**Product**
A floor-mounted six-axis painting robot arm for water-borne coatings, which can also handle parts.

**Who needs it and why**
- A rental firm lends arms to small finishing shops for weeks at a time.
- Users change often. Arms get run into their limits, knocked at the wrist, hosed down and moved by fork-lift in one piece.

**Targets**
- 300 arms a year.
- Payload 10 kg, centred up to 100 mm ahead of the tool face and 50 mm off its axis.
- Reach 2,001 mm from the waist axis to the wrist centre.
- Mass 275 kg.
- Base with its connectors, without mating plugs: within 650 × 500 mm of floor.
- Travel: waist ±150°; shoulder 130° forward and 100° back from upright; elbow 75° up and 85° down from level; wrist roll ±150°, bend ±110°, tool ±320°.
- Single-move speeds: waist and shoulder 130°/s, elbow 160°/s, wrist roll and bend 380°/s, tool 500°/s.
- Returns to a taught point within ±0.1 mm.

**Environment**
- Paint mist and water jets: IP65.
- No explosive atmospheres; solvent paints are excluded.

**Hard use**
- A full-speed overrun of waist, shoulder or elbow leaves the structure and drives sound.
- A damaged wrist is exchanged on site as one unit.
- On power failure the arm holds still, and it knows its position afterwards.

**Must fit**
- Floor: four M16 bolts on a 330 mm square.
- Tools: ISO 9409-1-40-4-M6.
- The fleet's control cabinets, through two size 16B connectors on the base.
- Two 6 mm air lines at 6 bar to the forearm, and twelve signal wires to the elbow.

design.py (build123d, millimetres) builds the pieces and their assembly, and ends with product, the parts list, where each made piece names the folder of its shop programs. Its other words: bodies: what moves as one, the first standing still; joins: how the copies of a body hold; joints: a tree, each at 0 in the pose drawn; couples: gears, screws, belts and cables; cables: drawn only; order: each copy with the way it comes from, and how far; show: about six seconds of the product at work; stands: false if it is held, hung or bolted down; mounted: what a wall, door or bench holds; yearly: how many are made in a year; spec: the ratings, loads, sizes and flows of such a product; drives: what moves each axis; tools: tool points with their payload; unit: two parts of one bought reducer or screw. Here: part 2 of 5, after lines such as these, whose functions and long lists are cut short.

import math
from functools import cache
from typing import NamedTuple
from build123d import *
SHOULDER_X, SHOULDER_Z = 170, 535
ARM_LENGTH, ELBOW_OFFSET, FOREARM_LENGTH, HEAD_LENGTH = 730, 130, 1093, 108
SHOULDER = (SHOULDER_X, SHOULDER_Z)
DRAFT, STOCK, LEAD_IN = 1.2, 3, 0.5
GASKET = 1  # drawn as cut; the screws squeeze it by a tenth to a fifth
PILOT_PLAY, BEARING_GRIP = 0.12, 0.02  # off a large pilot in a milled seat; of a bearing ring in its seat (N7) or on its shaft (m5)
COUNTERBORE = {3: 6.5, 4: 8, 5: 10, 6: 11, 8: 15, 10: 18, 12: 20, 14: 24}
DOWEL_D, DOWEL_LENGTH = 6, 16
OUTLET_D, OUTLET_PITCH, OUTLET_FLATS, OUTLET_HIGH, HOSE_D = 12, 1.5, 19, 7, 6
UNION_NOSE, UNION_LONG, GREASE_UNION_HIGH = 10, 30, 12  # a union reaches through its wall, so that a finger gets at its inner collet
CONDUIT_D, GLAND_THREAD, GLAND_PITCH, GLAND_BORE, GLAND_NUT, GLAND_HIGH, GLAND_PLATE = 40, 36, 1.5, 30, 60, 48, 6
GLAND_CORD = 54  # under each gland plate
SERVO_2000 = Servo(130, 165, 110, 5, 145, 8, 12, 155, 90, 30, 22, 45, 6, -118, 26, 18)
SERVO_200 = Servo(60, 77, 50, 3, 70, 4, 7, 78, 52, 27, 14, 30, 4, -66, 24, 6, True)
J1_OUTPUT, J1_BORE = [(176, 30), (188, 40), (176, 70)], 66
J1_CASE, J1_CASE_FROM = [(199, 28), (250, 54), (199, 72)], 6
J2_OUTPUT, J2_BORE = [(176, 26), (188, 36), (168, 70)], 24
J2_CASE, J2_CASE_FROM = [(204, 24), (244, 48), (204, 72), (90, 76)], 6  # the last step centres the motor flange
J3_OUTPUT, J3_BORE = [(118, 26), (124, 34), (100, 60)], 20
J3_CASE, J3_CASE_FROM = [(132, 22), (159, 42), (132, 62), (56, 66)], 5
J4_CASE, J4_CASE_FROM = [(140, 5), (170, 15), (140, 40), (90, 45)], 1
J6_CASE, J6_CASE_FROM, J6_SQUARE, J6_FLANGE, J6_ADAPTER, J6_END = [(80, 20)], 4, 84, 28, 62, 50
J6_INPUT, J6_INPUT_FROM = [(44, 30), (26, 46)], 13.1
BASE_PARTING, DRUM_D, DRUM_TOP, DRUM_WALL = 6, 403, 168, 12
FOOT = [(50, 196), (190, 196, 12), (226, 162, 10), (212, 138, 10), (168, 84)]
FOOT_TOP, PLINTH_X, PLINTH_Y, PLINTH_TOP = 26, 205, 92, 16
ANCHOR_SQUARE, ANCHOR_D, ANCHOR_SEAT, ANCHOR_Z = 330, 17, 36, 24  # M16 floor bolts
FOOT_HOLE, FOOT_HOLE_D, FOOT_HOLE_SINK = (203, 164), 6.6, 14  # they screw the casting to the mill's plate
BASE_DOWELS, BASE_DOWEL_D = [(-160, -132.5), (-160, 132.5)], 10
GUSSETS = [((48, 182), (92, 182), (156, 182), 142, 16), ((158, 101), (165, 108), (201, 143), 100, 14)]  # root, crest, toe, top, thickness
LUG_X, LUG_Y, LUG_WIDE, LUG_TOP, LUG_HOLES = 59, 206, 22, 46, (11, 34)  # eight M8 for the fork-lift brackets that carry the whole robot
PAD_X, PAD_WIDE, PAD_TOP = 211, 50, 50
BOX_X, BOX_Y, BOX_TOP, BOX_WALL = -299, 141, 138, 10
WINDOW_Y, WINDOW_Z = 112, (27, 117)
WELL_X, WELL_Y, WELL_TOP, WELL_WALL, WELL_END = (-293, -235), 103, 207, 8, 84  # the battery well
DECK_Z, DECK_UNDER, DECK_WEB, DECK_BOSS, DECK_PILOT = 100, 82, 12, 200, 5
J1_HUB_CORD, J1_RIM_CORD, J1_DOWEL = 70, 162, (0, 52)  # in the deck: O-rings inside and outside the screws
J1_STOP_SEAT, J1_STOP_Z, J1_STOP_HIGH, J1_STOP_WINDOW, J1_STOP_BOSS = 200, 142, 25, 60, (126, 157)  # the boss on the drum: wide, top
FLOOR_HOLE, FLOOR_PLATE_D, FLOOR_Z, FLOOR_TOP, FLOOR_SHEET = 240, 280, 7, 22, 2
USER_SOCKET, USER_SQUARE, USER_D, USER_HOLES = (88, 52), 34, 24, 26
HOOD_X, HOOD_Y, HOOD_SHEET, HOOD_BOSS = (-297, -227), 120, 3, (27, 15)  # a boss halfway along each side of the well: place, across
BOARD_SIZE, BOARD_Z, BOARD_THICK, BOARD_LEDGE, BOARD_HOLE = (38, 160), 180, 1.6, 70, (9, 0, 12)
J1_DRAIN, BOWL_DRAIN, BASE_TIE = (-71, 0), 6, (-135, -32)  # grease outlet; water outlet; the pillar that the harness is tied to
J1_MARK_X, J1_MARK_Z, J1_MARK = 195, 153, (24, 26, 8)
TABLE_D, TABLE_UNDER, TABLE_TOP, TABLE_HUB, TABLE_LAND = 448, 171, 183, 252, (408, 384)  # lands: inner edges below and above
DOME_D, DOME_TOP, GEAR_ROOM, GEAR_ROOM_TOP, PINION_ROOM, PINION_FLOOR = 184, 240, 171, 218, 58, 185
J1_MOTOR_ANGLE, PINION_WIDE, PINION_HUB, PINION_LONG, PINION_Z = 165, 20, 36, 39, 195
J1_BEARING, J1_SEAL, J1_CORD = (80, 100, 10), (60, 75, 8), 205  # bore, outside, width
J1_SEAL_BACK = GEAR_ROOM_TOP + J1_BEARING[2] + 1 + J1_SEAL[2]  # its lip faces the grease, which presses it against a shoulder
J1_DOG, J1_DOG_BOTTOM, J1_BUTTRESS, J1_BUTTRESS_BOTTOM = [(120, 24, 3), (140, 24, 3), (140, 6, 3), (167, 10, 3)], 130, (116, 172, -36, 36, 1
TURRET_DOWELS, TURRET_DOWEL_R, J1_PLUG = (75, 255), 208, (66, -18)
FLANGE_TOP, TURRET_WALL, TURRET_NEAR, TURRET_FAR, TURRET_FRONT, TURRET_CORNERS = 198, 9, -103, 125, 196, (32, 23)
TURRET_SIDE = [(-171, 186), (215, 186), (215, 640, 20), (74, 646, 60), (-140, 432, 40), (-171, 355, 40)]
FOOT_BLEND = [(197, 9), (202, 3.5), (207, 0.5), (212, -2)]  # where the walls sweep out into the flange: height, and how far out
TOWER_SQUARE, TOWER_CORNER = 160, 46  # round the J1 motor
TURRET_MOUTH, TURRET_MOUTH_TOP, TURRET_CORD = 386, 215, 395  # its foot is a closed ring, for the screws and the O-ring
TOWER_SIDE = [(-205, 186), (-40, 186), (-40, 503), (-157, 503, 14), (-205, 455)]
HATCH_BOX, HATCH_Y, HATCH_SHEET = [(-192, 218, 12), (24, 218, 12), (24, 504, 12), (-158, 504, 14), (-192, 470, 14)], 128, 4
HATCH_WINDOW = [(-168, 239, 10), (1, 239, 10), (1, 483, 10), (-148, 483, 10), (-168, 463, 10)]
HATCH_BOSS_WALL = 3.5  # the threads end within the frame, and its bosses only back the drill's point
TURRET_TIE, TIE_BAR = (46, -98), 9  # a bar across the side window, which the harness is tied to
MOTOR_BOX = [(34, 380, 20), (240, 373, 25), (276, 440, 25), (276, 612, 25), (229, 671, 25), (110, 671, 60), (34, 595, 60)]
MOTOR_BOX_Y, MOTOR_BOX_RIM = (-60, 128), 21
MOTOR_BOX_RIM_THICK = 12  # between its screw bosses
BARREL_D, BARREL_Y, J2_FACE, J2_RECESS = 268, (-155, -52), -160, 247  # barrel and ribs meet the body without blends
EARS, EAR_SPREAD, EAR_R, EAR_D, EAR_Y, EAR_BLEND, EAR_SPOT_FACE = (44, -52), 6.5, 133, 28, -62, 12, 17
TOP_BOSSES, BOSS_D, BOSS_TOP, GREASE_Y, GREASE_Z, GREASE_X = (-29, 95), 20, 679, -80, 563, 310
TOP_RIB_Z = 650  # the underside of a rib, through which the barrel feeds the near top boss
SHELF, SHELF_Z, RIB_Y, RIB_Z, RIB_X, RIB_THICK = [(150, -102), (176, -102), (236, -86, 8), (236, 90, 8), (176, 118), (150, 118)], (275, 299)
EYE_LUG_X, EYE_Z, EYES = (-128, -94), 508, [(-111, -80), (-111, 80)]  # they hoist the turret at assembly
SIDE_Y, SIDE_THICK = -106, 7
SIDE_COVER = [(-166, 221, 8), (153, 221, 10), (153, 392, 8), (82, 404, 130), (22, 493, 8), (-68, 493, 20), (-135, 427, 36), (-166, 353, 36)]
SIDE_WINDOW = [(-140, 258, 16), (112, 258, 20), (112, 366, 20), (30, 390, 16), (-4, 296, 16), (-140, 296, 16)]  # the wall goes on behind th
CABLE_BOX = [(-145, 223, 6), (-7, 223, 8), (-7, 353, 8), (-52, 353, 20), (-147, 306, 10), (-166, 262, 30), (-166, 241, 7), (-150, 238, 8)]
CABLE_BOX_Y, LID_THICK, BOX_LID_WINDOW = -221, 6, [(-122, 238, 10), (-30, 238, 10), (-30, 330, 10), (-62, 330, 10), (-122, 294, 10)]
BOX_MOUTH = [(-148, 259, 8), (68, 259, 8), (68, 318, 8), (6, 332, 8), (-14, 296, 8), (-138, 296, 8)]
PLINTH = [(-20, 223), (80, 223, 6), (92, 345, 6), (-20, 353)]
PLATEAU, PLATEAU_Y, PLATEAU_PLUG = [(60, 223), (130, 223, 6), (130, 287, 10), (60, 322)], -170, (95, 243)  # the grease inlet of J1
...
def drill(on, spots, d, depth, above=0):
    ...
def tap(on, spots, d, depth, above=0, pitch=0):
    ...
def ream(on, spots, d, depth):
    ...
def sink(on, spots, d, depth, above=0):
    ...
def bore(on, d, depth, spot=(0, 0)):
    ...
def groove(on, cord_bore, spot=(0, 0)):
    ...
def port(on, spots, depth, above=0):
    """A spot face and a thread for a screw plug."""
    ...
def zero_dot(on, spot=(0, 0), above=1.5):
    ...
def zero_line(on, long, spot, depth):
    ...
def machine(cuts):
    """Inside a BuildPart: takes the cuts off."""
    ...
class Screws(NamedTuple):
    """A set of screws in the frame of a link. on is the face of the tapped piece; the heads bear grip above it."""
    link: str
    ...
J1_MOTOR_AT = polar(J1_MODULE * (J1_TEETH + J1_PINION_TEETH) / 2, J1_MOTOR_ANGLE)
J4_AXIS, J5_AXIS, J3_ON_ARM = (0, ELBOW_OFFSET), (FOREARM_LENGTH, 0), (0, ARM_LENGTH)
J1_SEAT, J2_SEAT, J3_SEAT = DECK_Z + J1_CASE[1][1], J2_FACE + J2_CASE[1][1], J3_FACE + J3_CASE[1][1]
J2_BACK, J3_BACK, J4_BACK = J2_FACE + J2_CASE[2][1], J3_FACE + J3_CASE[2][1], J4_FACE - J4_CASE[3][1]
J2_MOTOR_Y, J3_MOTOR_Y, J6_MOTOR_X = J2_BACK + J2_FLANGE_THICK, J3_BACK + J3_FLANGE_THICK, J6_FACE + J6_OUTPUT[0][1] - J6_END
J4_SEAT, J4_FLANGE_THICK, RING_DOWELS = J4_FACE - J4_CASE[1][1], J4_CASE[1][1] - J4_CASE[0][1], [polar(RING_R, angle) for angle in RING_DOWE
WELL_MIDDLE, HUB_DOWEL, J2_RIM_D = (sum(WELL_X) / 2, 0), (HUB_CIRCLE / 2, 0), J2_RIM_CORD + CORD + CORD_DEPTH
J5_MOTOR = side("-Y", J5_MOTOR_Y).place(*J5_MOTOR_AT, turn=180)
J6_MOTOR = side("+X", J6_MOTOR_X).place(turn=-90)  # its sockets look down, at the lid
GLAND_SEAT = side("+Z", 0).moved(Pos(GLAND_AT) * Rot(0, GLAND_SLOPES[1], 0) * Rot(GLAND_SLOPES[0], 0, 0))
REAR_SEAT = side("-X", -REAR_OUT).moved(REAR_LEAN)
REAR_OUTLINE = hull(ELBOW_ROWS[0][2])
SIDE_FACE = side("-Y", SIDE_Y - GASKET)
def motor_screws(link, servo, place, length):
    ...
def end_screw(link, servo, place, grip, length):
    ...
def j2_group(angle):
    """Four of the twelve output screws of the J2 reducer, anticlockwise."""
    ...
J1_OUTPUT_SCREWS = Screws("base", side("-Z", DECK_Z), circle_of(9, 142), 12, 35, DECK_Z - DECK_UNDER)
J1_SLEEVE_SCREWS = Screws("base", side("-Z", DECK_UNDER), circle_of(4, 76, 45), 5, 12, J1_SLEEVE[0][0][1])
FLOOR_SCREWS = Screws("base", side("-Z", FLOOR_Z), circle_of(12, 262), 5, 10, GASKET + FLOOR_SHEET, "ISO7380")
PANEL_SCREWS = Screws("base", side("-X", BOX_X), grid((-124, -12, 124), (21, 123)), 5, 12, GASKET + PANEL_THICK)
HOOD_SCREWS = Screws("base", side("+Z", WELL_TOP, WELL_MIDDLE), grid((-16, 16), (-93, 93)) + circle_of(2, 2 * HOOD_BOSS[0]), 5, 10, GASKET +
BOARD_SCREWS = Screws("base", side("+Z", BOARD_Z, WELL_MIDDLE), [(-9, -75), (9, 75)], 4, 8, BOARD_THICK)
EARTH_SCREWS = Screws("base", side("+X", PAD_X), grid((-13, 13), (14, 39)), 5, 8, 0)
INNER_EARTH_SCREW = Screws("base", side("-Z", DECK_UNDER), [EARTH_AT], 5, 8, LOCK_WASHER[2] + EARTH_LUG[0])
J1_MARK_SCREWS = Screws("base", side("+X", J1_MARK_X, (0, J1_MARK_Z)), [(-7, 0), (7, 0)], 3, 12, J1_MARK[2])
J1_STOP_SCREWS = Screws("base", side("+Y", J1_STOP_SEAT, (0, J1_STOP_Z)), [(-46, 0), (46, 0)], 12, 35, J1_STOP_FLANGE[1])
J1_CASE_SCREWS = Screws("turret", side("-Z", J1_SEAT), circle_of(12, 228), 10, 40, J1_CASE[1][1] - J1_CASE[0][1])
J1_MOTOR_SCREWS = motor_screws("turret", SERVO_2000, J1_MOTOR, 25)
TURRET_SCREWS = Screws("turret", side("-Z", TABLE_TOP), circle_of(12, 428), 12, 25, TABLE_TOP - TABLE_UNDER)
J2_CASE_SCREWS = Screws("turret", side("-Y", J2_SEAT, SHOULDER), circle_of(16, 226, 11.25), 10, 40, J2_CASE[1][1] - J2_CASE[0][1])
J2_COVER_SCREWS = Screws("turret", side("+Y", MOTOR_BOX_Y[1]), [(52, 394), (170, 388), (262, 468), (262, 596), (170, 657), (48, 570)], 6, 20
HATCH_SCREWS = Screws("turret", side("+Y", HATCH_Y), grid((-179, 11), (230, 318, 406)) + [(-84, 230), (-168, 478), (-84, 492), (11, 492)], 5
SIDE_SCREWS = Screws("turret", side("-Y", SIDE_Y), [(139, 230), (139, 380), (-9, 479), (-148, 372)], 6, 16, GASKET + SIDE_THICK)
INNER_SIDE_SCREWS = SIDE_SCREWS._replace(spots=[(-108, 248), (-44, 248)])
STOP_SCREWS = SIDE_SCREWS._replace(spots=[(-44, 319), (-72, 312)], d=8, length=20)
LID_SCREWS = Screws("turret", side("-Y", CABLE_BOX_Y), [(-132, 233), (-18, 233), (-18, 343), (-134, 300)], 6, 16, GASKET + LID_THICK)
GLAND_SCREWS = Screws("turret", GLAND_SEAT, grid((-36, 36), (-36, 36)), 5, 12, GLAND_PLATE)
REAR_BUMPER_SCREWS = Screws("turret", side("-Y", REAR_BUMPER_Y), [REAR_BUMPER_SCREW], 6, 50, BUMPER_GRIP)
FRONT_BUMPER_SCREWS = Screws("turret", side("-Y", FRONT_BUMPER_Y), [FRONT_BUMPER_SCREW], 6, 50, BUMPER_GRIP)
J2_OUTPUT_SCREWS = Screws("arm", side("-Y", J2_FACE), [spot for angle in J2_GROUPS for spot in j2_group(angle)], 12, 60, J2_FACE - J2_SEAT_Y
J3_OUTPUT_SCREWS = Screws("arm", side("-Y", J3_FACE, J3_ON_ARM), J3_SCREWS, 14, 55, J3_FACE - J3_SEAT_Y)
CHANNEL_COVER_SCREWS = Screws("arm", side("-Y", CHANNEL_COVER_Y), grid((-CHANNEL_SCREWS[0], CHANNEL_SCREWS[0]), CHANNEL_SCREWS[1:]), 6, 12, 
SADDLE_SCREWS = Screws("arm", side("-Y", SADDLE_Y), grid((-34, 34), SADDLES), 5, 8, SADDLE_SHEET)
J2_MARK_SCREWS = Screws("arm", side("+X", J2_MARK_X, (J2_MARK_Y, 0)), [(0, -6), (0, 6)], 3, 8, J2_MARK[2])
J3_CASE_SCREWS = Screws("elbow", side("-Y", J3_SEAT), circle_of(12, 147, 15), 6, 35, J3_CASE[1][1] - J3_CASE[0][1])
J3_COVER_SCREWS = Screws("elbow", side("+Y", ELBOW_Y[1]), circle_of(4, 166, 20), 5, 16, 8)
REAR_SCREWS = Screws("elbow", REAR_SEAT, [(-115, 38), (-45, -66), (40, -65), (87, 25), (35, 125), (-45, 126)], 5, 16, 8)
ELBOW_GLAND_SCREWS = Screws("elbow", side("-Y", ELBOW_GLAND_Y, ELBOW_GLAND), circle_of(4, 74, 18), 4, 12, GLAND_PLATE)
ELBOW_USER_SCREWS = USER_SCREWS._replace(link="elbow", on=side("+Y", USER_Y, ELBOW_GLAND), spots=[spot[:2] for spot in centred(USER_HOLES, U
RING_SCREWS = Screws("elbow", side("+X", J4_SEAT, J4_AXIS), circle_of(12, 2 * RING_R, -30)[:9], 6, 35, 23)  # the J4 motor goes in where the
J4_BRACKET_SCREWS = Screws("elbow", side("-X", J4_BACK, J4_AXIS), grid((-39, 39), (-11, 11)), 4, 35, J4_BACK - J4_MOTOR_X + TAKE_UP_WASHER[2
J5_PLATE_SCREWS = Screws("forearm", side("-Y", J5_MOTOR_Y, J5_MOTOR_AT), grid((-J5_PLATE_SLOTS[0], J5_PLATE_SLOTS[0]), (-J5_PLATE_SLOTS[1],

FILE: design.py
J5_MOTOR_SCREWS = motor_screws("forearm", SERVO_200, J5_MOTOR, 12)
J5_OUTPUT_SCREWS = Screws("head", side("+Y", J5_FACE), circle_of(8, 32), 5, 12, 3)
TRUNNION_SCREWS = Screws("head", side("+Y", HEAD_HALF), circle_of(4, 50, 45), 3, 30, TRUNNION[0][-1][1] - TRUNNION[0][0][1])
HEAD_LID_SCREWS = Screws("head", side("-Z", -HEAD_HALF), grid((-71, 26), (-37, 37)), 3, 12, GASKET + HEAD_LID_SHEET)
J6_CASE_SCREWS = Screws("head", side("+X", HEAD_FRONT), grid((-34, 34), (-34, 34)), 5, 16, J6_FLANGE - J6_CASE[0][1])
J6_MOTOR_SCREWS = motor_screws("head", SERVO_200, J6_MOTOR, 12)
J6_END_SCREW = end_screw("J6 rotor", SERVO_200, J6_MOTOR, J6_END - SERVO_200.shaft_length - J6_INPUT_FROM, 16)
POINTER_SCREWS = Screws("head", side("+Z", HEAD_HALF), [(POINTER_X[0] + 6, 0), (POINTER_X[0] + 15, 0)], 3, 8, POINTER_SHEET)
TOOL_SCREWS = Screws("flange", side("+X", J6_FACE), circle_of(12, 59, 15), 3, 12, 7)
SCREW_SETS = [value for value in list(globals().values()) if isinstance(value, Screws)]
TAKE_UPS = [J4_BRACKET_SCREWS, J5_PLATE_SCREWS]


# ================================================================ base
def gusset(root, crest, toe, top, thick):
    """A rib from the drum down to a foot, with a hollow back."""
    root, crest, toe = Vector(*root), Vector(*crest), Vector(*toe)
    sections = []
    for share, z in ((1, FOOT_TOP - 4), (0.62, FOOT_TOP + 10), (0.34, FOOT_TOP + 0.35 * (top - FOOT_TOP)), (0, top)):
        tip, across = crest + (toe - crest) * share, Z.cross((toe - root).normalized()) * (thick / 2 + (top - z) * 0.025)
        back = root - (toe - root).normalized() * ((top - z) * 0.025)
        sections.append(sketch(side("+Z", z), [(p.X, p.Y) for p in (back - across, tip - across, tip + across, back + across)]))
    with BuildPart() as rib:
        loft(sections, ruled=True)
    return rib.part


@cache
def base_outside():
    parting, under = side("+Z", BASE_PARTING), BASE_PARTING + STOCK
    with BuildPart() as corner:
        add(mound(parting, [(50, 84)] + FOOT, FOOT_TOP - BASE_PARTING, 2, under))
        add([gusset(*sizes) for sizes in GUSSETS])
        add(mound(parting, rectangle(LUG_X - LUG_WIDE / 2, LUG_X + LUG_WIDE / 2, 170, LUG_Y, 3), LUG_TOP - BASE_PARTING, 1.5, under))
        mirror(about=Plane.XZ)
        mirror(about=Plane.YZ)
    with BuildPart() as base:
        add(mound(parting, disc(DRUM_D), DRUM_TOP - BASE_PARTING, 3, under))
        add(mound(parting, rectangle(BOX_X - 4, -100, -BOX_Y, BOX_Y, 8), BOX_TOP - BASE_PARTING, 4))
        add(mound(side("+Z", BOX_TOP - 5), rectangle(*WELL_X, -WELL_Y, WELL_Y, 8), WELL_TOP + STOCK - BOX_TOP + 5))
        add([mound(side("+Z", BOX_TOP - 5, WELL_MIDDLE), disc(HOOD_BOSS[1], spot), WELL_TOP + STOCK - BOX_TOP + 5) for spot in HOOD_SCREWS.spots[4:]])
        add(corner.part)
        add(mound(parting, rectangle(150, PLINTH_X, -PLINTH_Y, PLINTH_Y, 8), PLINTH_TOP - BASE_PARTING, 2, under))
        add(mound(parting, rectangle(180, PAD_X + STOCK, -PAD_WIDE / 2, PAD_WIDE / 2, 4), PAD_TOP - BASE_PARTING, 2, under))
        add(mound(parting, rectangle(-J1_STOP_BOSS[0] / 2 - STOCK, J1_STOP_BOSS[0] / 2 + STOCK, 160, J1_STOP_SEAT + 5, 6), J1_STOP_BOSS[1] - BASE_PARTING, 2, under))
        # the bowl in which the J1 reducer stands
        add(mound(side("-Z", DRUM_TOP + 1), disc(DRUM_D - 2 * DRUM_WALL - 8), DRUM_TOP + 1 - DECK_Z, 8, draft=2), mode=Mode.SUBTRACT)
        add(mound(side("+Z", DECK_Z - 1), disc(DECK_BOSS), 1 + DECK_PILOT + STOCK, draft=10))
    return base.part


@cache
def base_room():
    """Under the deck, into the connector box and up the battery well"""
    web = DECK_Z - DECK_WEB
    with BuildPart() as room:
        extrude(sketch(side("+Z", BASE_PARTING + BOX_WALL), rectangle(BOX_X + BOX_WALL + 4, -146, BOX_WALL + 2 - BOX_Y, BOX_Y - BOX_WALL - 2, 8)), BOX_TOP - BASE_PARTING - 2 * BOX_WALL)
        extrude(sketch(side("+Z", web), disc(DRUM_D - 2)), DRUM_TOP, mode=Mode.SUBTRACT)
        revolve(*lathe_sketch(side("+Z", 0), [(0, -STOCK), (FLOOR_HOLE / 2, -STOCK), (FLOOR_HOLE / 2, FLOOR_TOP), (DRUM_D / 2 - DRUM_WALL - 1, FLOOR_TOP, 6),
                                              (DRUM_D / 2 - DRUM_WALL - 2, web, 6), (DECK_BOSS / 2, web), (DECK_BOSS / 2 - 8, DECK_UNDER - STOCK), (0, DECK_UNDER - STOCK)]))
        for angle in (30, 90, 150, 210, 270, 330):
            extrude(sketch(side("+Z", web + 1), turned_by(rectangle(DECK_BOSS / 2 + 12, DRUM_D / 2 - 6, -5, 5), angle)), -24, mode=Mode.SUBTRACT)
        extrude(sketch(side("+Z", 0), disc(TIE_BAR + 3, BASE_TIE)), DECK_Z, mode=Mode.SUBTRACT)
        extrude(sketch(side("-X", BOX_X + 30), rectangle(-WINDOW_Y, WINDOW_Y, *WINDOW_Z, 10)), 36)
        well = (WELL_X[0] + WELL_WALL, WELL_X[1] - WELL_WALL)
        extrude(sketch(side("+Z", BOX_TOP - 20), rectangle(*well, -BOARD_LEDGE, BOARD_LEDGE, 6)), BOARD_Z - BOX_TOP + 25)
        extrude(sketch(side("+Z", BOARD_Z + 2), rectangle(*well, -WELL_END, WELL_END, 6.5)), WELL_TOP + STOCK - BOARD_Z - 2)
    return room.part

def base_cuts():
    under, deck, anchors = side("-Z", 0), side("+Z", DECK_Z + DECK_PILOT), grid(*[(-ANCHOR_SQUARE / 2, ANCHOR_SQUARE / 2)] * 2)
    foot_holes, seat = grid(*[(-v, v) for v in FOOT_HOLE]), side("+Z", DECK_Z)
    return [
        face(under, centred(460, 420)), sink(under, [(0, 0)], FLOOR_PLATE_D + 2, FLOOR_Z), FLOOR_SCREWS.tapped(),
        face(side("-Z", DECK_UNDER), disc(DECK_BOSS - 4), STOCK + 1), J1_OUTPUT_SCREWS.clear(), J1_SLEEVE_SCREWS.tapped(), INNER_EARTH_SCREW.tapped(),
        *port(J1_SLEEVE_SCREWS.on, [J1_DRAIN], 10), drill(J1_SLEEVE_SCREWS.on, [J1_DRAIN], 6, DECK_Z - DECK_UNDER + 1),
        drill(under, anchors, ANCHOR_D, FOOT_TOP + 1), ream(under, BASE_DOWELS, BASE_DOWEL_D, 10),
        face(deck, disc(DECK_BOSS + 4)), bore(deck, J1_OUTPUT[0][0], DECK_PILOT), sink(side("+Z", ANCHOR_Z), anchors, ANCHOR_SEAT, 0, 8),
        groove(seat, J1_HUB_CORD), groove(seat, J1_RIM_CORD), groove(seat, PORT_CORD, J1_DRAIN), ream(seat, [J1_DOWEL], DOWEL_D, DOWEL_LENGTH / 2),
        face(HOOD_SCREWS.on, centred(70, 2 * WELL_Y + 10)), HOOD_SCREWS.tapped(),
        pocket(BOARD_SCREWS.on, centred(WELL_X[1] - WELL_X[0] - 2 * WELL_WALL - 1, 2 * WELL_END - 1, 6.5), 0, 3), BOARD_SCREWS.tapped(),
        face(PANEL_SCREWS.on, rectangle(-BOX_Y - 5, BOX_Y + 5, 0, BOX_TOP + 2)), PANEL_SCREWS.tapped(),
        face(EARTH_SCREWS.on, rectangle(-PAD_WIDE / 2 - 2, PAD_WIDE / 2 + 2, -2, PAD_TOP + 2)), EARTH_SCREWS.tapped(),
        pocket(J1_MARK_SCREWS.on, centred(J1_MARK[0] + 8, J1_MARK[1] + 8, 3.5), 0, 6), J1_MARK_SCREWS.tapped(),
        pocket(J1_STOP_SCREWS.on, centred(J1_STOP_BOSS[0] + 24, J1_STOP_HIGH + 10, 8.5), 0, STOCK + 1), pocket(J1_STOP_SCREWS.on, centred(J1_STOP_WINDOW, J1_STOP_HIGH + 0.4, 8.5), 21), J1_STOP_SCREWS.tapped(22),
        bore(side("-Z", DECK_UNDER), J1_SEAL[0], DECK_Z - DECK_UNDER + 1), drill(J1_STOP_SCREWS.on.lifted(4), [(0, DECK_Z + BOWL_DRAIN / 2 + 0.5 - J1_STOP_Z)], BOWL_DRAIN, 32),
        *[tap(side(way, y), grid((-LUG_X, LUG_X), LUG_HOLES), 8, 10, 1) for way, y in (("-Y", 1 - LUG_Y), ("+Y", LUG_Y - 1))],
        drill(under, foot_holes, FOOT_HOLE_SINK, 6, STOCK), drill(under, foot_holes, FOOT_HOLE_D, FOOT_TOP + 1, STOCK)]


def cast_piece(outside, room, cuts):
    with BuildPart() as piece:
        add(outside)
        add(room, mode=Mode.SUBTRACT)
        machine(cuts)
    return piece.part


def make_base():
    return cast_piece(base_outside(), base_room(), base_cuts())


# ================================================================ turntable
@cache
def turntable_outside():
    under, top, rim, low = TABLE_UNDER + 1, TABLE_TOP - 1, TABLE_D / 2, J1_SEAT - STOCK
    with BuildPart() as table:
        revolve(*lathe_sketch(side("+Z", 0), [
            (0, low), (TABLE_HUB / 2 - 1, low), (TABLE_HUB / 2, under, 5), (TABLE_LAND[0] / 2 - 3, under), (TABLE_LAND[0] / 2, TABLE_UNDER - STOCK), (rim - 0.3, TABLE_UNDER - STOCK),
            (rim, top - 2), (rim - 0.2, TABLE_TOP + STOCK), (TABLE_LAND[1] / 2, TABLE_TOP + STOCK), (TABLE_LAND[1] / 2 - 3, top), (DOME_D / 2 + 1, top),
            (DOME_D / 2 - 0.5, DOME_TOP + STOCK), (0, DOME_TOP + STOCK)]))
        # the seat of the J1 motor
        seat = mound(side("+Z", top - 1), turned_by(centred(132, 132, 26), J1_MOTOR_ANGLE, J1_MOTOR_AT), DOME_TOP + STOCK - top + 1)
        add(seat.cut(prism(side("+Z", 0), disc(GEAR_ROOM + 4), 2 * DOME_TOP)))
        add(mound(side("-Z", under + 1), turned_by(rectangle(*J1_BUTTRESS), -90), under + 1 - J1_BUTTRESS_BOTTOM, 4))
        add(mound(side("-Z", under + 1), turned_by(J1_DOG + [(u, -v, r) for u, v, r in J1_DOG[::-1]], -90), under + 1 - J1_DOG_BOTTOM, 1.5))
    return table.part


def turntable_room():
    """Round the reducer's top and the centre gear"""
    seat, shoulder = J1_CASE[2][0] / 2 - STOCK, TABLE_UNDER + 1
    with BuildPart() as room:
        revolve(*lathe_sketch(side("+Z", 0), [(0, J1_SEAT - STOCK), (seat, J1_SEAT - STOCK), (seat - 1, shoulder), (GEAR_ROOM / 2, shoulder), (GEAR_ROOM / 2 - 1, GEAR_ROOM_TOP, 2), (0, GEAR_ROOM_TOP)]))
    return room.part


def turntable_cuts():
    seat, top, under = side("-Z", J1_SEAT), side("+Z", DOME_TOP), side("-Z", GEAR_ROOM_TOP)
    return [
        sink(seat, [(0, 0)], TABLE_HUB + 1, 0, J1_SEAT - J1_DOG_BOTTOM + 1), face(side("-Z", TABLE_UNDER), disc(TABLE_D + 4), STOCK + 1, TABLE_LAND[0] - 12),
        bore(seat, J1_CASE[2][0], 20), groove(seat, J1_CORD), J1_CASE_SCREWS.tapped(), bore(under, J1_BEARING[1] - BEARING_GRIP, J1_BEARING[2]),
        sink(under.lifted(-J1_BEARING[2]), [(0, 0)], 93, 1), bore(side("-Z", J1_SEAL_BACK - J1_SEAL[2]), J1_SEAL[1], J1_SEAL[2]), TURRET_SCREWS.clear(),
        face(top, disc(TABLE_LAND[1])), face(side("+Z", TABLE_TOP), disc(TABLE_D + 4), STOCK + 1, TABLE_LAND[1] - 8),
        sink(top, [(0, 0)], 66, DOME_TOP - J1_SEAL_BACK + 1), bore(top, SERVO_2000.pilot, SERVO_2000.pilot_high + 0.5, J1_MOTOR_AT),
        sink(top.lifted(-SERVO_2000.pilot_high - 0.5), [J1_MOTOR_AT], PINION_ROOM, DOME_TOP - SERVO_2000.pilot_high - 0.5 - PINION_FLOOR), J1_MOTOR_SCREWS.tapped(),
        *port(top, [J1_PLUG], DOME_TOP - GEAR_ROOM_TOP + 2), ream(side("+Z", TABLE_TOP), [polar(TURRET_DOWEL_R, a) for a in TURRET_DOWELS], DOWEL_D, 8),
        groove(side("+Z", TABLE_TOP), TURRET_CORD), zero_dot(side("+X", TABLE_D / 2), (0, (TABLE_UNDER + TABLE_TOP) / 2))]


def make_turntable():
    return cast_piece(turntable_outside(), turntable_room(), turntable_cuts())


# ================================================================ turret
def turret_plan(less=0):
    return inset([(-260, TURRET_NEAR - 1), (TURRET_FRONT - 2, TURRET_NEAR - 1, TURRET_CORNERS[0]), (TURRET_FRONT + 1, 0), (TURRET_FRONT - 2, TURRET_FAR + 1, TURRET_CORNERS[1]), (-260, TURRET_FAR + 1)], less)


def tower_plan(less=0):
    return turned_by(centred(TOWER_SQUARE - 2 * less, TOWER_SQUARE - 2 * less, TOWER_CORNER - less - 4 * bool(less)), J1_MOTOR_ANGLE, J1_MOTOR_AT)


def j2_barrel():
    """The barrel round the J2 reducer, with its two ears blended in."""
    with BuildPart() as barrel:
        add(mound(side("-Y", BARREL_Y[1] - 14, SHOULDER), disc(BARREL_D + 2), BARREL_Y[1] - 14 - BARREL_Y[0] + STOCK, 0, 14, 12))
        for angle in EARS:
            ear = hull([(*polar(EAR_R, angle - EAR_SPREAD), EAR_D / 2 + 2), (*polar(EAR_R, angle + EAR_SPREAD), EAR_D / 2 + 2), (*polar(EAR_R - 24, angle), 32)])
            add(mound(side("-Y", EAR_Y, SHOULDER), ear, EAR_Y - BARREL_Y[0] + STOCK, 0, 14, 9))
        fillet([edge for edge in barrel.edges().filter_by(GeomType.PARABOLA) if edge.length > 50], EAR_BLEND)
    return barrel.part


@cache
def turret_outside():
    parting, floor = side("-Y", 0), side("+Z", 0)
    with BuildPart() as turret:
        add(mound(parting, TURRET_SIDE, -TURRET_NEAR, 6, TURRET_FAR, 10) & prism(floor, turret_plan(), 700))
        add(mound(parting, TOWER_SIDE, 100, 0, TURRET_FAR - 4) & prism(floor, tower_plan(), 700))
        add(mound(parting.flipped(), HATCH_BOX, HATCH_Y + STOCK))
        flange = rectangle(-300, 300, TABLE_TOP - 2 * STOCK, FLANGE_TOP + 4)
        add(mound(parting, flange, 230, 0, 230, draft=1.05) & prism(floor, disc(TABLE_D), 700))
        blend = Solid.make_loft([sketch(floor.lifted(z), turret_plan(-out)).outer_wire() for z, out in FOOT_BLEND])
        add(blend & mound(parting, rectangle(TURRET_SIDE[0][0] + 6, 300, 0, 300), 150, 0, 150) & prism(floor, disc(TABLE_D - 4), 700))
        add(mound(parting, MOTOR_BOX, -MOTOR_BOX_Y[0], 10, MOTOR_BOX_Y[1] + STOCK))
        add(j2_barrel())
        add(mound(side("-Y", TURRET_NEAR + 4), inset(SIDE_COVER, -1), TURRET_NEAR + 4 - SIDE_Y + 2, draft=10))
        add(mound(parting, rectangle(*EYE_LUG_X, 430, EYE_Z + 2.5, 4), 100, 3, 100, 3))
        for y in TOP_BOSSES:
            extrude(sketch(side("+Z", BOSS_TOP - 18), disc(BOSS_D, (SHOULDER_X, y))), 18)
        extrude(sketch(side("+X", GREASE_X - 25), disc(BOSS_D + 2, (GREASE_Y, GREASE_Z))), 25 + 2)
        # the ribbed shelf
        add(mound(parting, rectangle(100, 300, SHELF_Z[0] - 1, SHELF_Z[1] + 1), 130, 0, 130) & prism(floor, SHELF, 700))
        for y in RIB_Y:
            rib = [(TURRET_FRONT - 14, RIB_Z[0]), (TURRET_FRONT + 3, RIB_Z[0]), (RIB_X, SHELF_Z[0] + 4), (RIB_X, SHELF_Z[1] - 4), (TURRET_FRONT + 3, RIB_Z[1]), (TURRET_FRONT - 14, RIB_Z[1])]
            extrude(sketch(side("+Y", y - RIB_THICK / 2), rib), RIB_THICK)
    return turret.part


@cache
def turret_room():
    """Open to the turntable, to the hatch, to both covers and to the shoulder"""
    near, floor, low = side("+Y", TURRET_NEAR + TURRET_WALL - 1), side("+Z", 0), TABLE_TOP - 2 * STOCK
    wide = TURRET_FAR - TURRET_NEAR - 2 * TURRET_WALL + 1

    def open_below(corners):
        return [(u, low if v < FLANGE_TOP else v, *radius) for u, v, *radius in inset(corners, TURRET_WALL + 1, 6)]

    with BuildPart() as room:
        add(prism(near, open_below(TURRET_SIDE), wide) & prism(floor, turret_plan(TURRET_WALL - 0.5), 700))
        add(prism(near, open_below(TOWER_SIDE), wide - 2) & prism(floor, tower_plan(TURRET_WALL), 700))
        extrude(sketch(side("+Y", TURRET_WALL), inset(HATCH_BOX, TURRET_WALL + 1.5, 6)), HATCH_Y - 2 * TURRET_WALL - 4)
        extrude(sketch(side("+Y", HATCH_Y - 20), HATCH_WINDOW), 20 + STOCK)
        revolve(*lathe_sketch(floor, rectangle(TURRET_MOUTH / 2, TABLE_D / 2, low, TURRET_MOUTH_TOP)), mode=Mode.SUBTRACT)
        extrude(sketch(side("+Y", MOTOR_BOX_Y[0] + TURRET_WALL), inset(MOTOR_BOX, TURRET_WALL + 2, 8)), MOTOR_BOX_Y[1] - MOTOR_BOX_Y[0] - TURRET_WALL - MOTOR_BOX_RIM_THICK)
        extrude(sketch(side("+Y", 90), inset(MOTOR_BOX, MOTOR_BOX_RIM + 3, 12)), MOTOR_BOX_Y[1] + STOCK - 90)
        extrude([sketch(J2_COVER_SCREWS.on.lifted(STOCK), disc(22, spot)) for spot in J2_COVER_SCREWS.spots], -28, mode=Mode.SUBTRACT)
        extrude(sketch(side("-Y", TURRET_NEAR + 20), SIDE_WINDOW), TURRET_NEAR + 20 - SIDE_Y + 2)
        add(HATCH_SCREWS.bosses(HATCH_BOSS_WALL) + SIDE_SCREWS.bosses(), mode=Mode.SUBTRACT)
        add(prism(SIDE_SCREWS.on, hull([(*spot, STOP_PAD[0]) for spot in STOP_DOWELS[:1] + STOP_SCREWS.spots[::-1]]), STOCK + 1, STOP_PAD[1]), mode=Mode.SUBTRACT)
        # the far eye's boss runs on as a rib, through which the eye lug's riser feeds the hatch's frame and its bosses
        extrude(sketch(side("+Z", EYE_Z), hull([(*EYES[1], BOSS_D / 2), (EYES[1][0], HATCH_Y, BOSS_D / 2)])), -24, mode=Mode.SUBTRACT)
        top_rib = hull([(SHOULDER_X, y, BOSS_D / 2) for y in (MOTOR_BOX_Y[0], TOP_BOSSES[0] - BOSS_D / 2)])
        extrude(sketch(floor.lifted(TOP_RIB_Z), top_rib), BOSS_TOP - TOP_RIB_Z, mode=Mode.SUBTRACT)
        extrude(sketch(floor.lifted(SIDE_WINDOW[0][1] - 4), centred(TIE_BAR, TIE_BAR, 3, TURRET_TIE)), 140, mode=Mode.SUBTRACT)
        extrude(sketch(side("-Y", J2_MOTOR_Y - 4, SHOULDER), disc(BARREL_D - 14)), 60, mode=Mode.SUBTRACT)
        extrude(sketch(side("-Y", J2_MOTOR_Y + J2_RIM_BOSS[1], SHOULDER), disc(J2_RIM_BOSS[0])), J2_FLANGE_THICK, mode=Mode.SUBTRACT)
        recess, seat = J2_RECESS / 2 - STOCK, J2_CASE[2][0] / 2 - STOCK
        revolve(*lathe_sketch(side("+Y", 0, SHOULDER), [(0, BARREL_Y[0] - STOCK), (recess, BARREL_Y[0] - STOCK), (recess, J2_SEAT - STOCK), (seat, J2_SEAT - STOCK),
                                                       (seat - 2, J2_MOTOR_Y + 1), (seat - 6, J2_MOTOR_Y + 8), (seat - 6, -20), (0, -20)]))
    return room.part


def turret_cuts():
    under, barrel, eye = side("-Z", TABLE_TOP), side("-Y", BARREL_Y[0], SHOULDER), side("+Z", EYE_Z - 1)
    grease, step, ears = side("+X", GREASE_X), J2_BACK + J2_RIM_STEP + 0.5, [polar(EAR_R + 2, a + k * EAR_SPREAD) for a in EARS for k in (-1, 1)]
    return [
        face(under, disc(TABLE_D + 4), STOCK + 6), TURRET_SCREWS.tapped(FLANGE_TOP + 4 - TABLE_TOP), ream(under, [polar(TURRET_DOWEL_R, a) for a in TURRET_DOWELS], DOWEL_D + 0.03, FLANGE_TOP + 3 - TABLE_TOP),
        face(barrel, disc(BARREL_D + 44)), sink(barrel, [(0, 0)], J2_RECESS, J2_SEAT - BARREL_Y[0]), bore(J2_CASE_SCREWS.on, J2_CASE[2][0], step - J2_SEAT),
        bore(side("-Y", step, SHOULDER), J2_RIM_D, J2_MOTOR_Y - step + 0.5), zero_line(barrel, 12, (BARREL_D / 2, 0), 8),
        J2_CASE_SCREWS.tapped(), sink(barrel, ears, EAR_SPOT_FACE, 1), tap(barrel, ears, 8, 12),
        face(SIDE_SCREWS.on, inset(SIDE_COVER, -2), STOCK), SIDE_SCREWS.tapped(), INNER_SIDE_SCREWS.tapped(), *port(SIDE_SCREWS.on, [PLATEAU_PLUG], 13),
        STOP_SCREWS.tapped(), ream(SIDE_SCREWS.on, STOP_DOWELS, STOP_DOWEL_D, STOP_DOWEL_SUNK),
        face(J2_COVER_SCREWS.on, inset(MOTOR_BOX, -2)), J2_COVER_SCREWS.tapped(), face(HATCH_SCREWS.on, inset(HATCH_BOX, -1)), HATCH_SCREWS.tapped(),
        sink(eye, EYES, 22, 0, 4), tap(eye, EYES, 8, 15), tap(side("+Z", BOSS_TOP), [(SHOULDER_X, y) for y in TOP_BOSSES], 8, 10),
        sink(grease, [(GREASE_Y, GREASE_Z)], BOSS_D + 4, 0, 3), *port(grease, [(GREASE_Y, GREASE_Z)], 10), drill(grease, [(GREASE_Y, GREASE_Z)], 6, 48)]


def make_turret():
    return cast_piece(turret_outside(), turret_room(), turret_cuts())


def under_gland(less):
    """All that lies below the seat of the gland plate, by that much."""
    return prism(GLAND_SEAT.lifted(-less), centred(500, 500), 0, 300)


@cache
def side_cover_outside():
    inner, plate = SIDE_FACE.lifted(-STOCK), SIDE_FACE.lifted(SIDE_THICK - 2)

    def reach(y):
        return plate.origin.Y - y

    with BuildPart() as cover:
        add(mound(inner, SIDE_COVER, STOCK + SIDE_THICK + 1.6, 2.5, draft=3))
        add(mound(inner, inset(CABLE_BOX, -1.7), inner.origin.Y - CABLE_BOX_Y + STOCK))
        add(mound(plate, PLINTH, reach(CABLE_BOX_Y + 3), 3) & under_gland(-2))
        add(mound(plate, PLATEAU, reach(PLATEAU_Y), 3) & under_gland(1))
        add(mound(side("-Y", PLATEAU_Y + 1), disc(PLUG_BOSS_D, PLATEAU_PLUG), PLATEAU_Y + 3 - PLUG_BOSS_Y, draft=5))
        add(mound(plate, REAR_BOSS, reach(REAR_BUMPER_Y - 2)))
        add(mound(plate, rectangle(REAR_BUMPER[0][0] - 2, REAR_BUMPER[1][0] - 4, REAR_BUMPER[0][1] - 7, REAR_BUMPER[0][1] + 4, 2), reach(CABLE_BOX_Y + 4)))
        add(mound(inner, [(u - 10 * (k in (0, 4)), v, 4) for k, (u, v, _) in enumerate(FRONT_BUMPER)], inner.origin.Y - FRONT_BUMPER_Y + 2))
    return cover.part


@cache
def side_cover_room():
    """The cable box is hollow from the turret's side"""
    floor = SIDE_FACE.lifted(SIDE_THICK + 2)
    deep = floor.origin.Y - CABLE_BOX_Y - 12
    with BuildPart() as room:
        add(mound(floor, inset(CABLE_BOX, COVER_WALL, 8), deep, 4))
        add(mound(floor, rectangle(-60, 70, 230, 340, 8), deep + 1, 4) & under_gland(9))
        extrude(sketch(SIDE_FACE.lifted(-STOCK), BOX_MOUTH), 24)
        extrude(sketch(LID_SCREWS.on.lifted(-20), BOX_LID_WINDOW), 20 + STOCK)
        add(LID_SCREWS.bosses() + GLAND_SCREWS.bosses(), mode=Mode.SUBTRACT)
        add(prism(SIDE_FACE, STOP_BEAM, SIDE_FACE.origin.Y - CABLE_BOX_Y), mode=Mode.SUBTRACT)
        add(prism(GLAND_SEAT, inset(centred(GLAND_POCKET, GLAND_POCKET, 8.5), -COVER_WALL), GLAND_POCKET_HIGH, COVER_WALL), mode=Mode.SUBTRACT)
    return room.part


def side_cover_cuts():
    inlet, (rear, front), dowel_deep = side("-Y", PLUG_BOSS_Y), STOP_DOWELS, STOP_DOWEL_LENGTH - STOP_DOWEL_SUNK
    slot = turned_by(centred(STOP_SLOT, STOP_DOWEL_D + PILOT_PLAY, STOP_DOWEL_D / 2), math.degrees(math.atan2(rear[1] - front[1], rear[0] - front[0])), front)
    return [
        face(SIDE_FACE.flipped(), inset(SIDE_COVER, -12)),
        face(LID_SCREWS.on, inset(CABLE_BOX, -2)), LID_SCREWS.tapped(),
        SIDE_SCREWS.sunk(3, 14), INNER_SIDE_SCREWS.sunk(3, 18), SIDE_SCREWS.clear(True), INNER_SIDE_SCREWS.clear(True),
        STOP_SCREWS.sunk(3, 18), STOP_SCREWS.clear(True), ream(SIDE_FACE.flipped(), [rear], STOP_DOWEL_D + 0.03, dowel_deep), pocket(SIDE_FACE.flipped(), slot, dowel_deep),
        pocket(REAR_BUMPER_SCREWS.on, rectangle(-54, 4, REAR_BUMPER[0][1], 398, 8.5), 0, BUMPER_HIGH), REAR_BUMPER_SCREWS.tapped(),
        pocket(FRONT_BUMPER_SCREWS.on, rectangle(FRONT_BUMPER[0][0], 172, 214, 304, 8.5), 0, FRONT_BUMPER_Y - PLATEAU_Y + 1), FRONT_BUMPER_SCREWS.tapped(),
        sink(inlet, [PLATEAU_PLUG], PLUG_BOSS_D + 2, 0, STOCK), *port(inlet, [PLATEAU_PLUG], 10), drill(SIDE_FACE.flipped(), [PLATEAU_PLUG], 6, SIDE_FACE.origin.Y - PLUG_BOSS_Y - 10),
        pocket(GLAND_SEAT, centred(GLAND_POCKET, GLAND_POCKET, 8.5), 0, GLAND_POCKET_HIGH), sink(GLAND_SEAT, [(0, 0)], GLAND_THREAD + 10, 16), groove(GLAND_SEAT, GLAND_CORD), GLAND_SCREWS.tapped()]


def make_side_cover():
    return cast_piece(side_cover_outside(), side_cover_room(), side_cover_cuts())


class Cover(NamedTuple):
    """A domed cover, hollow from its joint face, with a pillar inside and a notch outside at each screw."""
    screws: Screws
    corners: list
    high: float
    draw: float  # how far its walls roll in toward the crown
    wall: float
    pillar: float
    roll: float = 0  # at top and bottom they roll in by so many times as much again

    @property
    def joint(self):
        return self.screws.on.lifted(GASKET)

    def dome(self, wall):
        """Drafted walls that roll over into a flat top; with a wall, the room under them."""
        high, draw, corners = self.high - wall, self.draw - wall / 2, inset(self.corners, 1.1 * wall, 5)
        low, top = min(corner[1] for corner in corners), max(corner[1] for corner in corners)
        angles = [math.radians(angle) for angle in (18, 36, 54, 72)]
        rows = [(-STOCK, -0.2)] + [(high * math.sin(a) / math.sin(angles[-1]), 0.04 * high * math.sin(a) + draw * (1 - math.cos(a))) for a in angles]
        with BuildPart() as dome:
            loft([sketch(self.joint.lifted(level), [(u, v - self.roll * less * (2 * v - low - top) / (top - low), r) for u, v, r in inset(corners, less, 5)]) for level, less in rows])
        return dome.part

    def room(self):
        with BuildPart() as room:
            add(self.dome(self.wall))
            for spot in self.screws.spots:
                add(mound(self.joint.lifted(self.high).flipped(), disc(self.pillar + 0.07 * self.high, spot), self.high + STOCK + 2, draft=2), mode=Mode.SUBTRACT)
        return room.part

    def cuts(self):
        rim, radius, notches = sketch(side("+Z", 0), self.corners).outer_wire(), COUNTERBORE[self.screws.d] / 2 + 1.2, []
        for spot in self.screws.spots:
            mouth = rim.closest_points(Vector(*spot))[0]
            notches.append(pocket(self.screws.seat, hull([(*spot, radius), (mouth.X, mouth.Y, radius + 2)]), 0, self.high + 2 - self.screws.grip))
        return [face(self.joint.flipped(), inset(self.corners, -3)), *notches, self.screws.clear()]

    def part(self):
        return cast_piece(self.dome(0), self.room(), self.cuts())


J2_COVER = Cover(J2_COVER_SCREWS, inset(MOTOR_BOX, 3), J2_COVER_HIGH, 20, COVER_WALL, 24)


def make_j2_motor_cover():
    return J2_COVER.part()


# ================================================================ lower arm
def arm_section(along, rear, front, front_outer, outer, inner):
    parting = min(ARM_PARTING, inner - 12)
    return sketch(side("+Z", along), [(rear + 2, outer, ARM_EDGE), (front_outer, outer, ARM_EDGE), (front, parting), (front - 1.2, inner, ARM_EDGE - 3), (rear + 1.2, inner, ARM_EDGE - 3), (rear, parting)])

def eased(rows, count):
    """Rows at even steps of their first value, on curves through the given ones that never overshoot them."""
    rates = [[(v - u) / (b[0] - a[0]) for u, v in zip(a, b)] for a, b in zip(rows, rows[1:])]
    slopes = [rates[0], *([2 * p * q / (p + q) if p * q > 0 else 0 for p, q in zip(a, b)] for a, b in zip(rates, rates[1:])), rates[-1]]
    for i in range(count):
        along = rows[0][0] + (rows[-1][0] - rows[0][0]) * i / (count - 1)
        k = max(k for k in range(len(rates)) if rows[k][0] <= along)
        h = rows[k + 1][0] - rows[k][0]
        t = (along - rows[k][0]) / h
        yield [(1 + 2 * t) * (1 - t) ** 2 * a + t * (1 - t) ** 2 * h * p + t * t * (3 - 2 * t) * b + t * t * (t - 1) * h * q for a, b, p, q in zip(rows[k], rows[k + 1], slopes[k], slopes[k + 1])]


@cache
def arm_outside():
    j2, j3, r2, r3 = side("+Y", 0), side("+Y", 0, J3_ON_ARM), J2_HUB_D / 2, J3_HUB_D / 2
    with BuildPart() as channel:
        add(mound(side("+Y", -240), inset(CHANNEL, -1.5), 240 + CHANNEL_Y, 5, draft=1.5))
        ramp = [(J2_DISH_Y - 0.5, 0), (J2_DISH_Y - 0.5, CHANNEL_RAMP[0], 40), (CHANNEL_Y + 4, CHANNEL_RAMP[1] + 8), (-100, CHANNEL_RAMP[1] + 8), (-100, 0)]
        extrude(sketch(side("+X", -150), ramp), 300, mode=Mode.SUBTRACT)
        for x, z in CHANNEL_COVER_SCREWS.spots:
            add(mound(side("-Y", CHANNEL_Y + 2), rectangle(*sorted((x * 0.73, x * 2.3)), z - 10, z + 10, 8), 75), mode=Mode.SUBTRACT)
        for x, z in SADDLE_SCREWS.spots:
            add(mound(side("-Y", CHANNEL_Y + 2), rectangle(*sorted((x * 0.75, x * 1.6)), z - 10, z + 10, 8), CHANNEL_Y + 4 - SADDLE_Y), mode=Mode.SUBTRACT)
        along, long, tip, top = WALL_BOSSES
        for way in (-1, 1):
            add(mound(side("-Y", CHANNEL_Y + 2), rectangle(*sorted((way * tip, way * (tip + 34))), along - long / 2, along + long / 2, 14), CHANNEL_Y + 2 - top, 3), mode=Mode.SUBTRACT)
    with BuildPart() as arm:
        loft([arm_section(*row) for row in eased(ARM_ROWS, 19)])
        add(mound(side("-Y", -100), hull([(0, 0, ARM_CLEAR + 2), (-100, 120, 30)]), -100 - J2_HUB_Y[0] + 1, draft=2), mode=Mode.SUBTRACT)
        revolve(*lathe_sketch(j2, [(0, J2_HUB_Y[0] + STOCK), (r2 - 0.3, J2_HUB_Y[0] + STOCK), (r2, ARM_PARTING), (r2 - 2, -196, 24), (r2 - 16, J2_HUB_Y[1], 8), (0, J2_HUB_Y[1])]))
        revolve(*lathe_sketch(j3, [(0, J3_HUB_Y[0] + STOCK), (r3 - 1, J3_HUB_Y[0] + STOCK), (r3, ARM_PARTING), (r3 - 2, -176, 30), (r3 - 15, J3_HUB_Y[1], 8), (0, J3_HUB_Y[1])]))
        for along, long, out in PADS:
            add(mound(side("-Y", ARM_PARTING), rectangle(56, out, along - long / 2, along + long / 2, 3), PAD_Y[0], 2, PAD_Y[1], 2))
        add(mound(side("+Y", -235), disc(J2_DISH + 16), 235 + J2_DISH_Y, 3, draft=20), mode=Mode.SUBTRACT)
        add(channel.part, mode=Mode.SUBTRACT)
    return arm.part


@cache
def arm_room():
    """The box behind the conduit's channel, with three windows for its core, and two hollows in the shoulder hub"""
    with BuildPart() as room:
        extrude(sketch(side("+Y", ARM_CORE_Y[0]), rectangle(*ARM_CORE, 12)), ARM_CORE_Y[1] - ARM_CORE_Y[0])
        fillet(room.edges().group_by(Axis.Y)[0] + room.edges().group_by(Axis.Y)[-1], 5)
        for z in ARM_WINDOWS:
            extrude(sketch(side("-Y", ARM_CORE_Y[0] + 1), centred(*ARM_WINDOW, 18, (0, z))), ARM_CORE_Y[0] + 1 - CHANNEL_Y)
        hub = side("-Y", J2_HUB_Y[0] + STOCK)
        with BuildSketch(Plane(hub.place())):
            SlotArc(Edge.make_circle(sum(HUB_GROOVE) / 2, start_angle=90 + HUB_SOLID, end_angle=450 - HUB_SOLID), HUB_GROOVE[1] - HUB_GROOVE[0])
        extrude(amount=HUB_HOLLOW_DEEP, taper=4)
        fillet(room.edges().group_by(Axis.Y)[0], 5)
        add(mound(hub, disc(HUB_HOLLOW), HUB_HOLLOW_DEEP + 2, 8, draft=4))
    return room.part


def arm_cuts():
    j2, j3, seat = side("+Y", J2_HUB_Y[0]), side("+Y", J3_HUB_Y[0], J3_ON_ARM), J2_OUTPUT_SCREWS.seat
    wide, low, high = CHANNEL_COVER
    return [
        face(j2, disc(J2_HUB_D + 4), STOCK + 1), bore(j2, J2_OUTPUT[0][0], J2_HUB_Y[0] - J2_FACE), groove(J2_OUTPUT_SCREWS.on.flipped(), J2_HUB_CORD),
        groove(J2_OUTPUT_SCREWS.on.flipped(), PORT_CORD, J2_PLUG), groove(J3_OUTPUT_SCREWS.on.flipped(), J3_HUB_CORD), groove(J3_OUTPUT_SCREWS.on.flipped(), PORT_CORD, J3_OUTLET),
        *[ream(screws.on.flipped(), [spot], DOWEL_D, DOWEL_LENGTH / 2) for screws, spot in ((J2_OUTPUT_SCREWS, J2_DOWEL), (J3_OUTPUT_SCREWS, J3_DOWEL))],
        face(j3, disc(J3_HUB_D + 4), STOCK + 1), bore(j3, J3_OUTPUT[0][0], J3_HUB_Y[0] - J3_FACE),
        *[pocket(seat, hull([(*spot, 12) for spot in j2_group(angle)]), 0, 24) for angle in J2_GROUPS],
        *[pocket(J3_OUTPUT_SCREWS.seat, hull([(*spot, 13) for spot in (row[0], row[1], row[2])][::way]), 0, 8) for row, way in ((J3_SCREWS[:3], -1), (J3_SCREWS[3:], 1))],
        *port(side("-Y", J2_DISH_Y + 1), [J2_PLUG], 10, 3), drill(side("-Y", J2_DISH_Y + 1), [J2_PLUG], 6, J2_FACE - J2_DISH_Y),
        *port(J3_OUTPUT_SCREWS.seat, [(0, 0), J3_OUTLET], 10, 5), drill(J3_OUTPUT_SCREWS.seat, [(0, 0), J3_OUTLET], 6, J3_OUTPUT_SCREWS.grip + 1),
        pocket(CHANNEL_COVER_SCREWS.on, rectangle(-wide / 2 - 0.5, wide / 2 + 0.5, low - CHANNEL_HORNS[1] - 7, high + 0.5, 6.5), 0, 5), CHANNEL_COVER_SCREWS.tapped(),
        *[pocket(SADDLE_SCREWS.on, centred(SADDLE[2] + 2, SADDLE[3] + 14, 6.5, (0, z)), 0, 3) for z in SADDLES], SADDLE_SCREWS.tapped(),
        pocket(side("-Y", J2_MARK_Y + J2_MARK[1] / 2 + 1), rectangle(J2_MARK_X, J2_MARK_X + 24, -36, 36, 8.5), 0, 36),
        J2_OUTPUT_SCREWS.clear(), J3_OUTPUT_SCREWS.clear(), J2_MARK_SCREWS.tapped(), zero_dot(side("+X", J3_HUB_D / 2 - 1), (J3_HUB_Y[0] - 5, ARM_LENGTH)),
        drill(side("+Y", ARM_ROWS[3][5] + 1), DRAINS, DRAIN_D, 17)]


def make_lower_arm():
    return cast_piece(arm_outside(), arm_room(), arm_cuts())


# ================================================================ elbow
def elbow_body(wall=0):
    """The body from the rear cover to the J4 ring; with a wall, the room in it between its two rims."""
    sections = []
    for k, (tilt, behind, circles) in enumerate(ELBOW_ROWS):
        behind += bool(wall) * {0: -ELBOW_RIMS[0], len(ELBOW_ROWS) - 1: ELBOW_RIMS[1]}.get(k, 0)
        sections.append(smooth(side("-X", -behind).moved(Rot(0, tilt, 0)), hull([(y, z, radius - wall) for y, z, radius in circles])))
    with BuildPart() as body:
        loft(sections)
    return body.part


@cache
def elbow_outside():
    with BuildPart() as elbow:
        add(elbow_body())
        add(mound(side("-Y", 0), disc(ELBOW_D + 4), STOCK - ELBOW_Y[0], 0, ELBOW_Y[1] + STOCK))
        seam = [edge for edge in elbow.edges().filter_by(GeomType.BSPLINE) if all(abs(math.hypot(p.X, p.Z) - ELBOW_D / 2 - 1) < 2.5 for p in edge.positions([0, 0.3, 0.6, 1]))]
        fillet(seam, ELBOW_BLEND)
        add(mound(side("+X", J4_COLLAR_X, J4_AXIS), disc(J4_COLLAR_D), ELBOW_FRONT + STOCK - J4_COLLAR_X, draft=J4_COLLAR_TAPER))
        add(mound(side("-Y", -60), disc(ELBOW_GLAND_D + 8, ELBOW_GLAND), -60 - ELBOW_GLAND_Y + STOCK, draft=4))
        add(mound(side("+Y", 60), disc(USER_BOSS + 6, ELBOW_GLAND), USER_Y + STOCK - 60, draft=4))
        for spot in ELBOW_PLUGS:
            add(mound(side("-Y", -90), disc(28, spot), -90 - ELBOW_Y[0] - 1.5, 2, draft=6))
    return elbow.part


@cache
def elbow_room():
    """Round the J3 and J4 motors, open to the two covers, the J4 ring and the reducer"""
    axis, recess, seat, inner = side("+Y", 0), J3_RECESS / 2 - STOCK, J3_CASE[2][0] / 2 - STOCK, ELBOW_D / 2 - ELBOW_WALL
    with BuildPart() as room:
        add(elbow_body(ELBOW_WALL))
        extrude(sketch(axis.lifted(J3_MOTOR_Y - 16).flipped(), disc(ELBOW_D - 6)), 70, mode=Mode.SUBTRACT)
        extrude(sketch(side("-Y", ELBOW_GLAND_Y + 16), disc(ELBOW_GLAND_D, ELBOW_GLAND)), 20, mode=Mode.SUBTRACT)
        extrude(sketch(side("+Y", ELBOW_GLAND_Y), disc(TIE_BAR + 3, ELBOW_TIE)), 58, mode=Mode.SUBTRACT)
        extrude(sketch(side("+Y", SUNK_PLUG_Y), disc(SUNK_PLUG_BOSS[0], SUNK_PLUG)), SUNK_PLUG_BOSS[1], mode=Mode.SUBTRACT)
        extrude(sketch(RING_SCREWS.on, J4_SEAT_PAD), -J4_SEAT_DEEP, mode=Mode.SUBTRACT)
        revolve(*lathe_sketch(axis, [(0, ELBOW_Y[0] - STOCK), (recess, ELBOW_Y[0] - STOCK), (recess, J3_SEAT - STOCK), (seat, J3_SEAT - STOCK), (seat, J3_MOTOR_Y - 15),
                                     (inner, J3_MOTOR_Y - 15, 5), (inner, ELBOW_Y[1] - 22), (J3_MOUTH / 2, ELBOW_Y[1] - 13), (J3_MOUTH / 2, ELBOW_Y[1] + STOCK), (0, ELBOW_Y[1] + STOCK)]))
        extrude(sketch(REAR_SEAT.lifted(-ELBOW_RIMS[0] - 5), inset(REAR_OUTLINE, REAR_RIM)), ELBOW_RIMS[0] + 5 + STOCK)
        extrude(sketch(side("+X", ELBOW_FRONT - 60), hull(J4_MOUTH)), 60 + STOCK)
        extrude(sketch(RING_SCREWS.on.lifted(STOCK), disc(J4_CASE[1][0] - 2 * STOCK)), J4_FLANGE_THICK)
    return room.part


def elbow_cuts():
    near, barrel, gland, user = side("-Y", ELBOW_Y[0]), side("+X", BARREL_R), ELBOW_GLAND_SCREWS.on, ELBOW_USER_SCREWS.on
    front = RING_SCREWS.on.lifted(J4_FLANGE_THICK - RING_SEAM)
    return [
        face(near, disc(ELBOW_D + 2 * ELBOW_BLEND + 8), STOCK + 1), sink(near, [(0, 0)], J3_RECESS, J3_SEAT - ELBOW_Y[0]), bore(J3_CASE_SCREWS.on, J3_CASE[2][0], 25), J3_CASE_SCREWS.tapped(),
        sink(gland, [(0, 0)], ELBOW_GLAND_D + 4, 0, 14), sink(gland, [(0, 0)], GLAND_THREAD + 10, 34), groove(gland, GLAND_CORD), ELBOW_GLAND_SCREWS.tapped(),
        *port(near.lifted(-3), ELBOW_PLUGS, 14, 4), drill(near.lifted(-3), ELBOW_PLUGS, 6, 32), *port(side("-Y", SUNK_PLUG_Y), [SUNK_PLUG], SUNK_PLUG_BOSS[1] + 2, 6),
        face(J3_COVER_SCREWS.on, disc(ELBOW_D + 8), STOCK + 1), J3_COVER_SCREWS.tapped(),
        sink(user, [(0, 0)], USER_BOSS + 4, 0, STOCK + 1), sink(user, [(0, 0)], USER_D, 24), ELBOW_USER_SCREWS.tapped(),
        face(front, centred(200, 230)), bore(front, J4_CASE[1][0], J4_FLANGE_THICK - RING_SEAM), RING_SCREWS.tapped(), ream(RING_SCREWS.on, RING_DOWELS[:1], DOWEL_D, DOWEL_LENGTH / 2),
        face(REAR_SEAT, inset(REAR_OUTLINE, -8)), REAR_SCREWS.tapped(),
        zero_dot(barrel, (ELBOW_Y[0] + 5, 0)), tap(barrel.moved(Rot(0, GAUGE_HOLE_ANGLE, 0)), [(GAUGE_HOLE, 0)], 4, 5, 1.5)]


def make_elbow_housing():
    return cast_piece(elbow_outside(), elbow_room(), elbow_cuts())


REAR_COVER = Cover(REAR_SCREWS._replace(on=side("-X", -REAR_OUT)), REAR_OUTLINE, REAR_HIGH, 30, COVER_WALL, 22, REAR_ROLL)
J3_COVER = Cover(J3_COVER_SCREWS, disc(ELBOW_D - 1), J3_COVER_HIGH, 12, COVER_WALL, 22)


def make_elbow_rear_cover():
    return REAR_COVER.part()


def make_j3_motor_cover():
    return J3_COVER.part()


# ================================================================ extension tube and wrist fork
ALONG = side("+X", 0)
FLANGE_DOWEL = [polar(FLANGE_CIRCLE / 2 + 4, 0)]


def flare(start, seat, neck):
    """The half section from a joint face, over its flange and ribbed cone, down to the neck."""
    return [(0, start - 5), (FLANGE_D / 2, start - 5), (FLANGE_D / 2, seat, 3), (FLARE_D / 2, seat + 3), (FLARE_D / 2 - 4, seat + 34, 40), (neck / 2, seat + 88, 60)]


def flare_cuts(screws, outlet):
    """The joint face with its pilot, the scallops that seat the screws, and the side outlet."""
    joint, flat = screws.on.flipped(), side("-Y", OUTLET_Y)
    return [face(joint, disc(FLANGE_D + 4)), bore(joint, SPIGOT_D, SPIGOT_HIGH + 1), screws.clear(True), ream(joint, FLANGE_DOWEL, DOWEL_D + 0.02, 9),
            Cut("scallop", joint.lifted(-screws.grip), circle_of(6, 2 * SCALLOP_R, 30), SCALLOP_D, SCALLOP_LONG),
            sink(flat, [(outlet, 0)], OUTLET_FLATS + 4, 0, 8), tap(flat, [(outlet, 0)], OUTLET_D, 12, pitch=OUTLET_PITCH), drill(flat, [(outlet, 0)], OUTLET_D - OUTLET_PITCH, UNION_LONG)]


def drafted_ends(start, end):
    """The stock on the end faces, drafted from the parting."""
    return mound(side("+Y", 0), rectangle(start - STOCK, end + STOCK, -100, 100), 100, 0, 100)
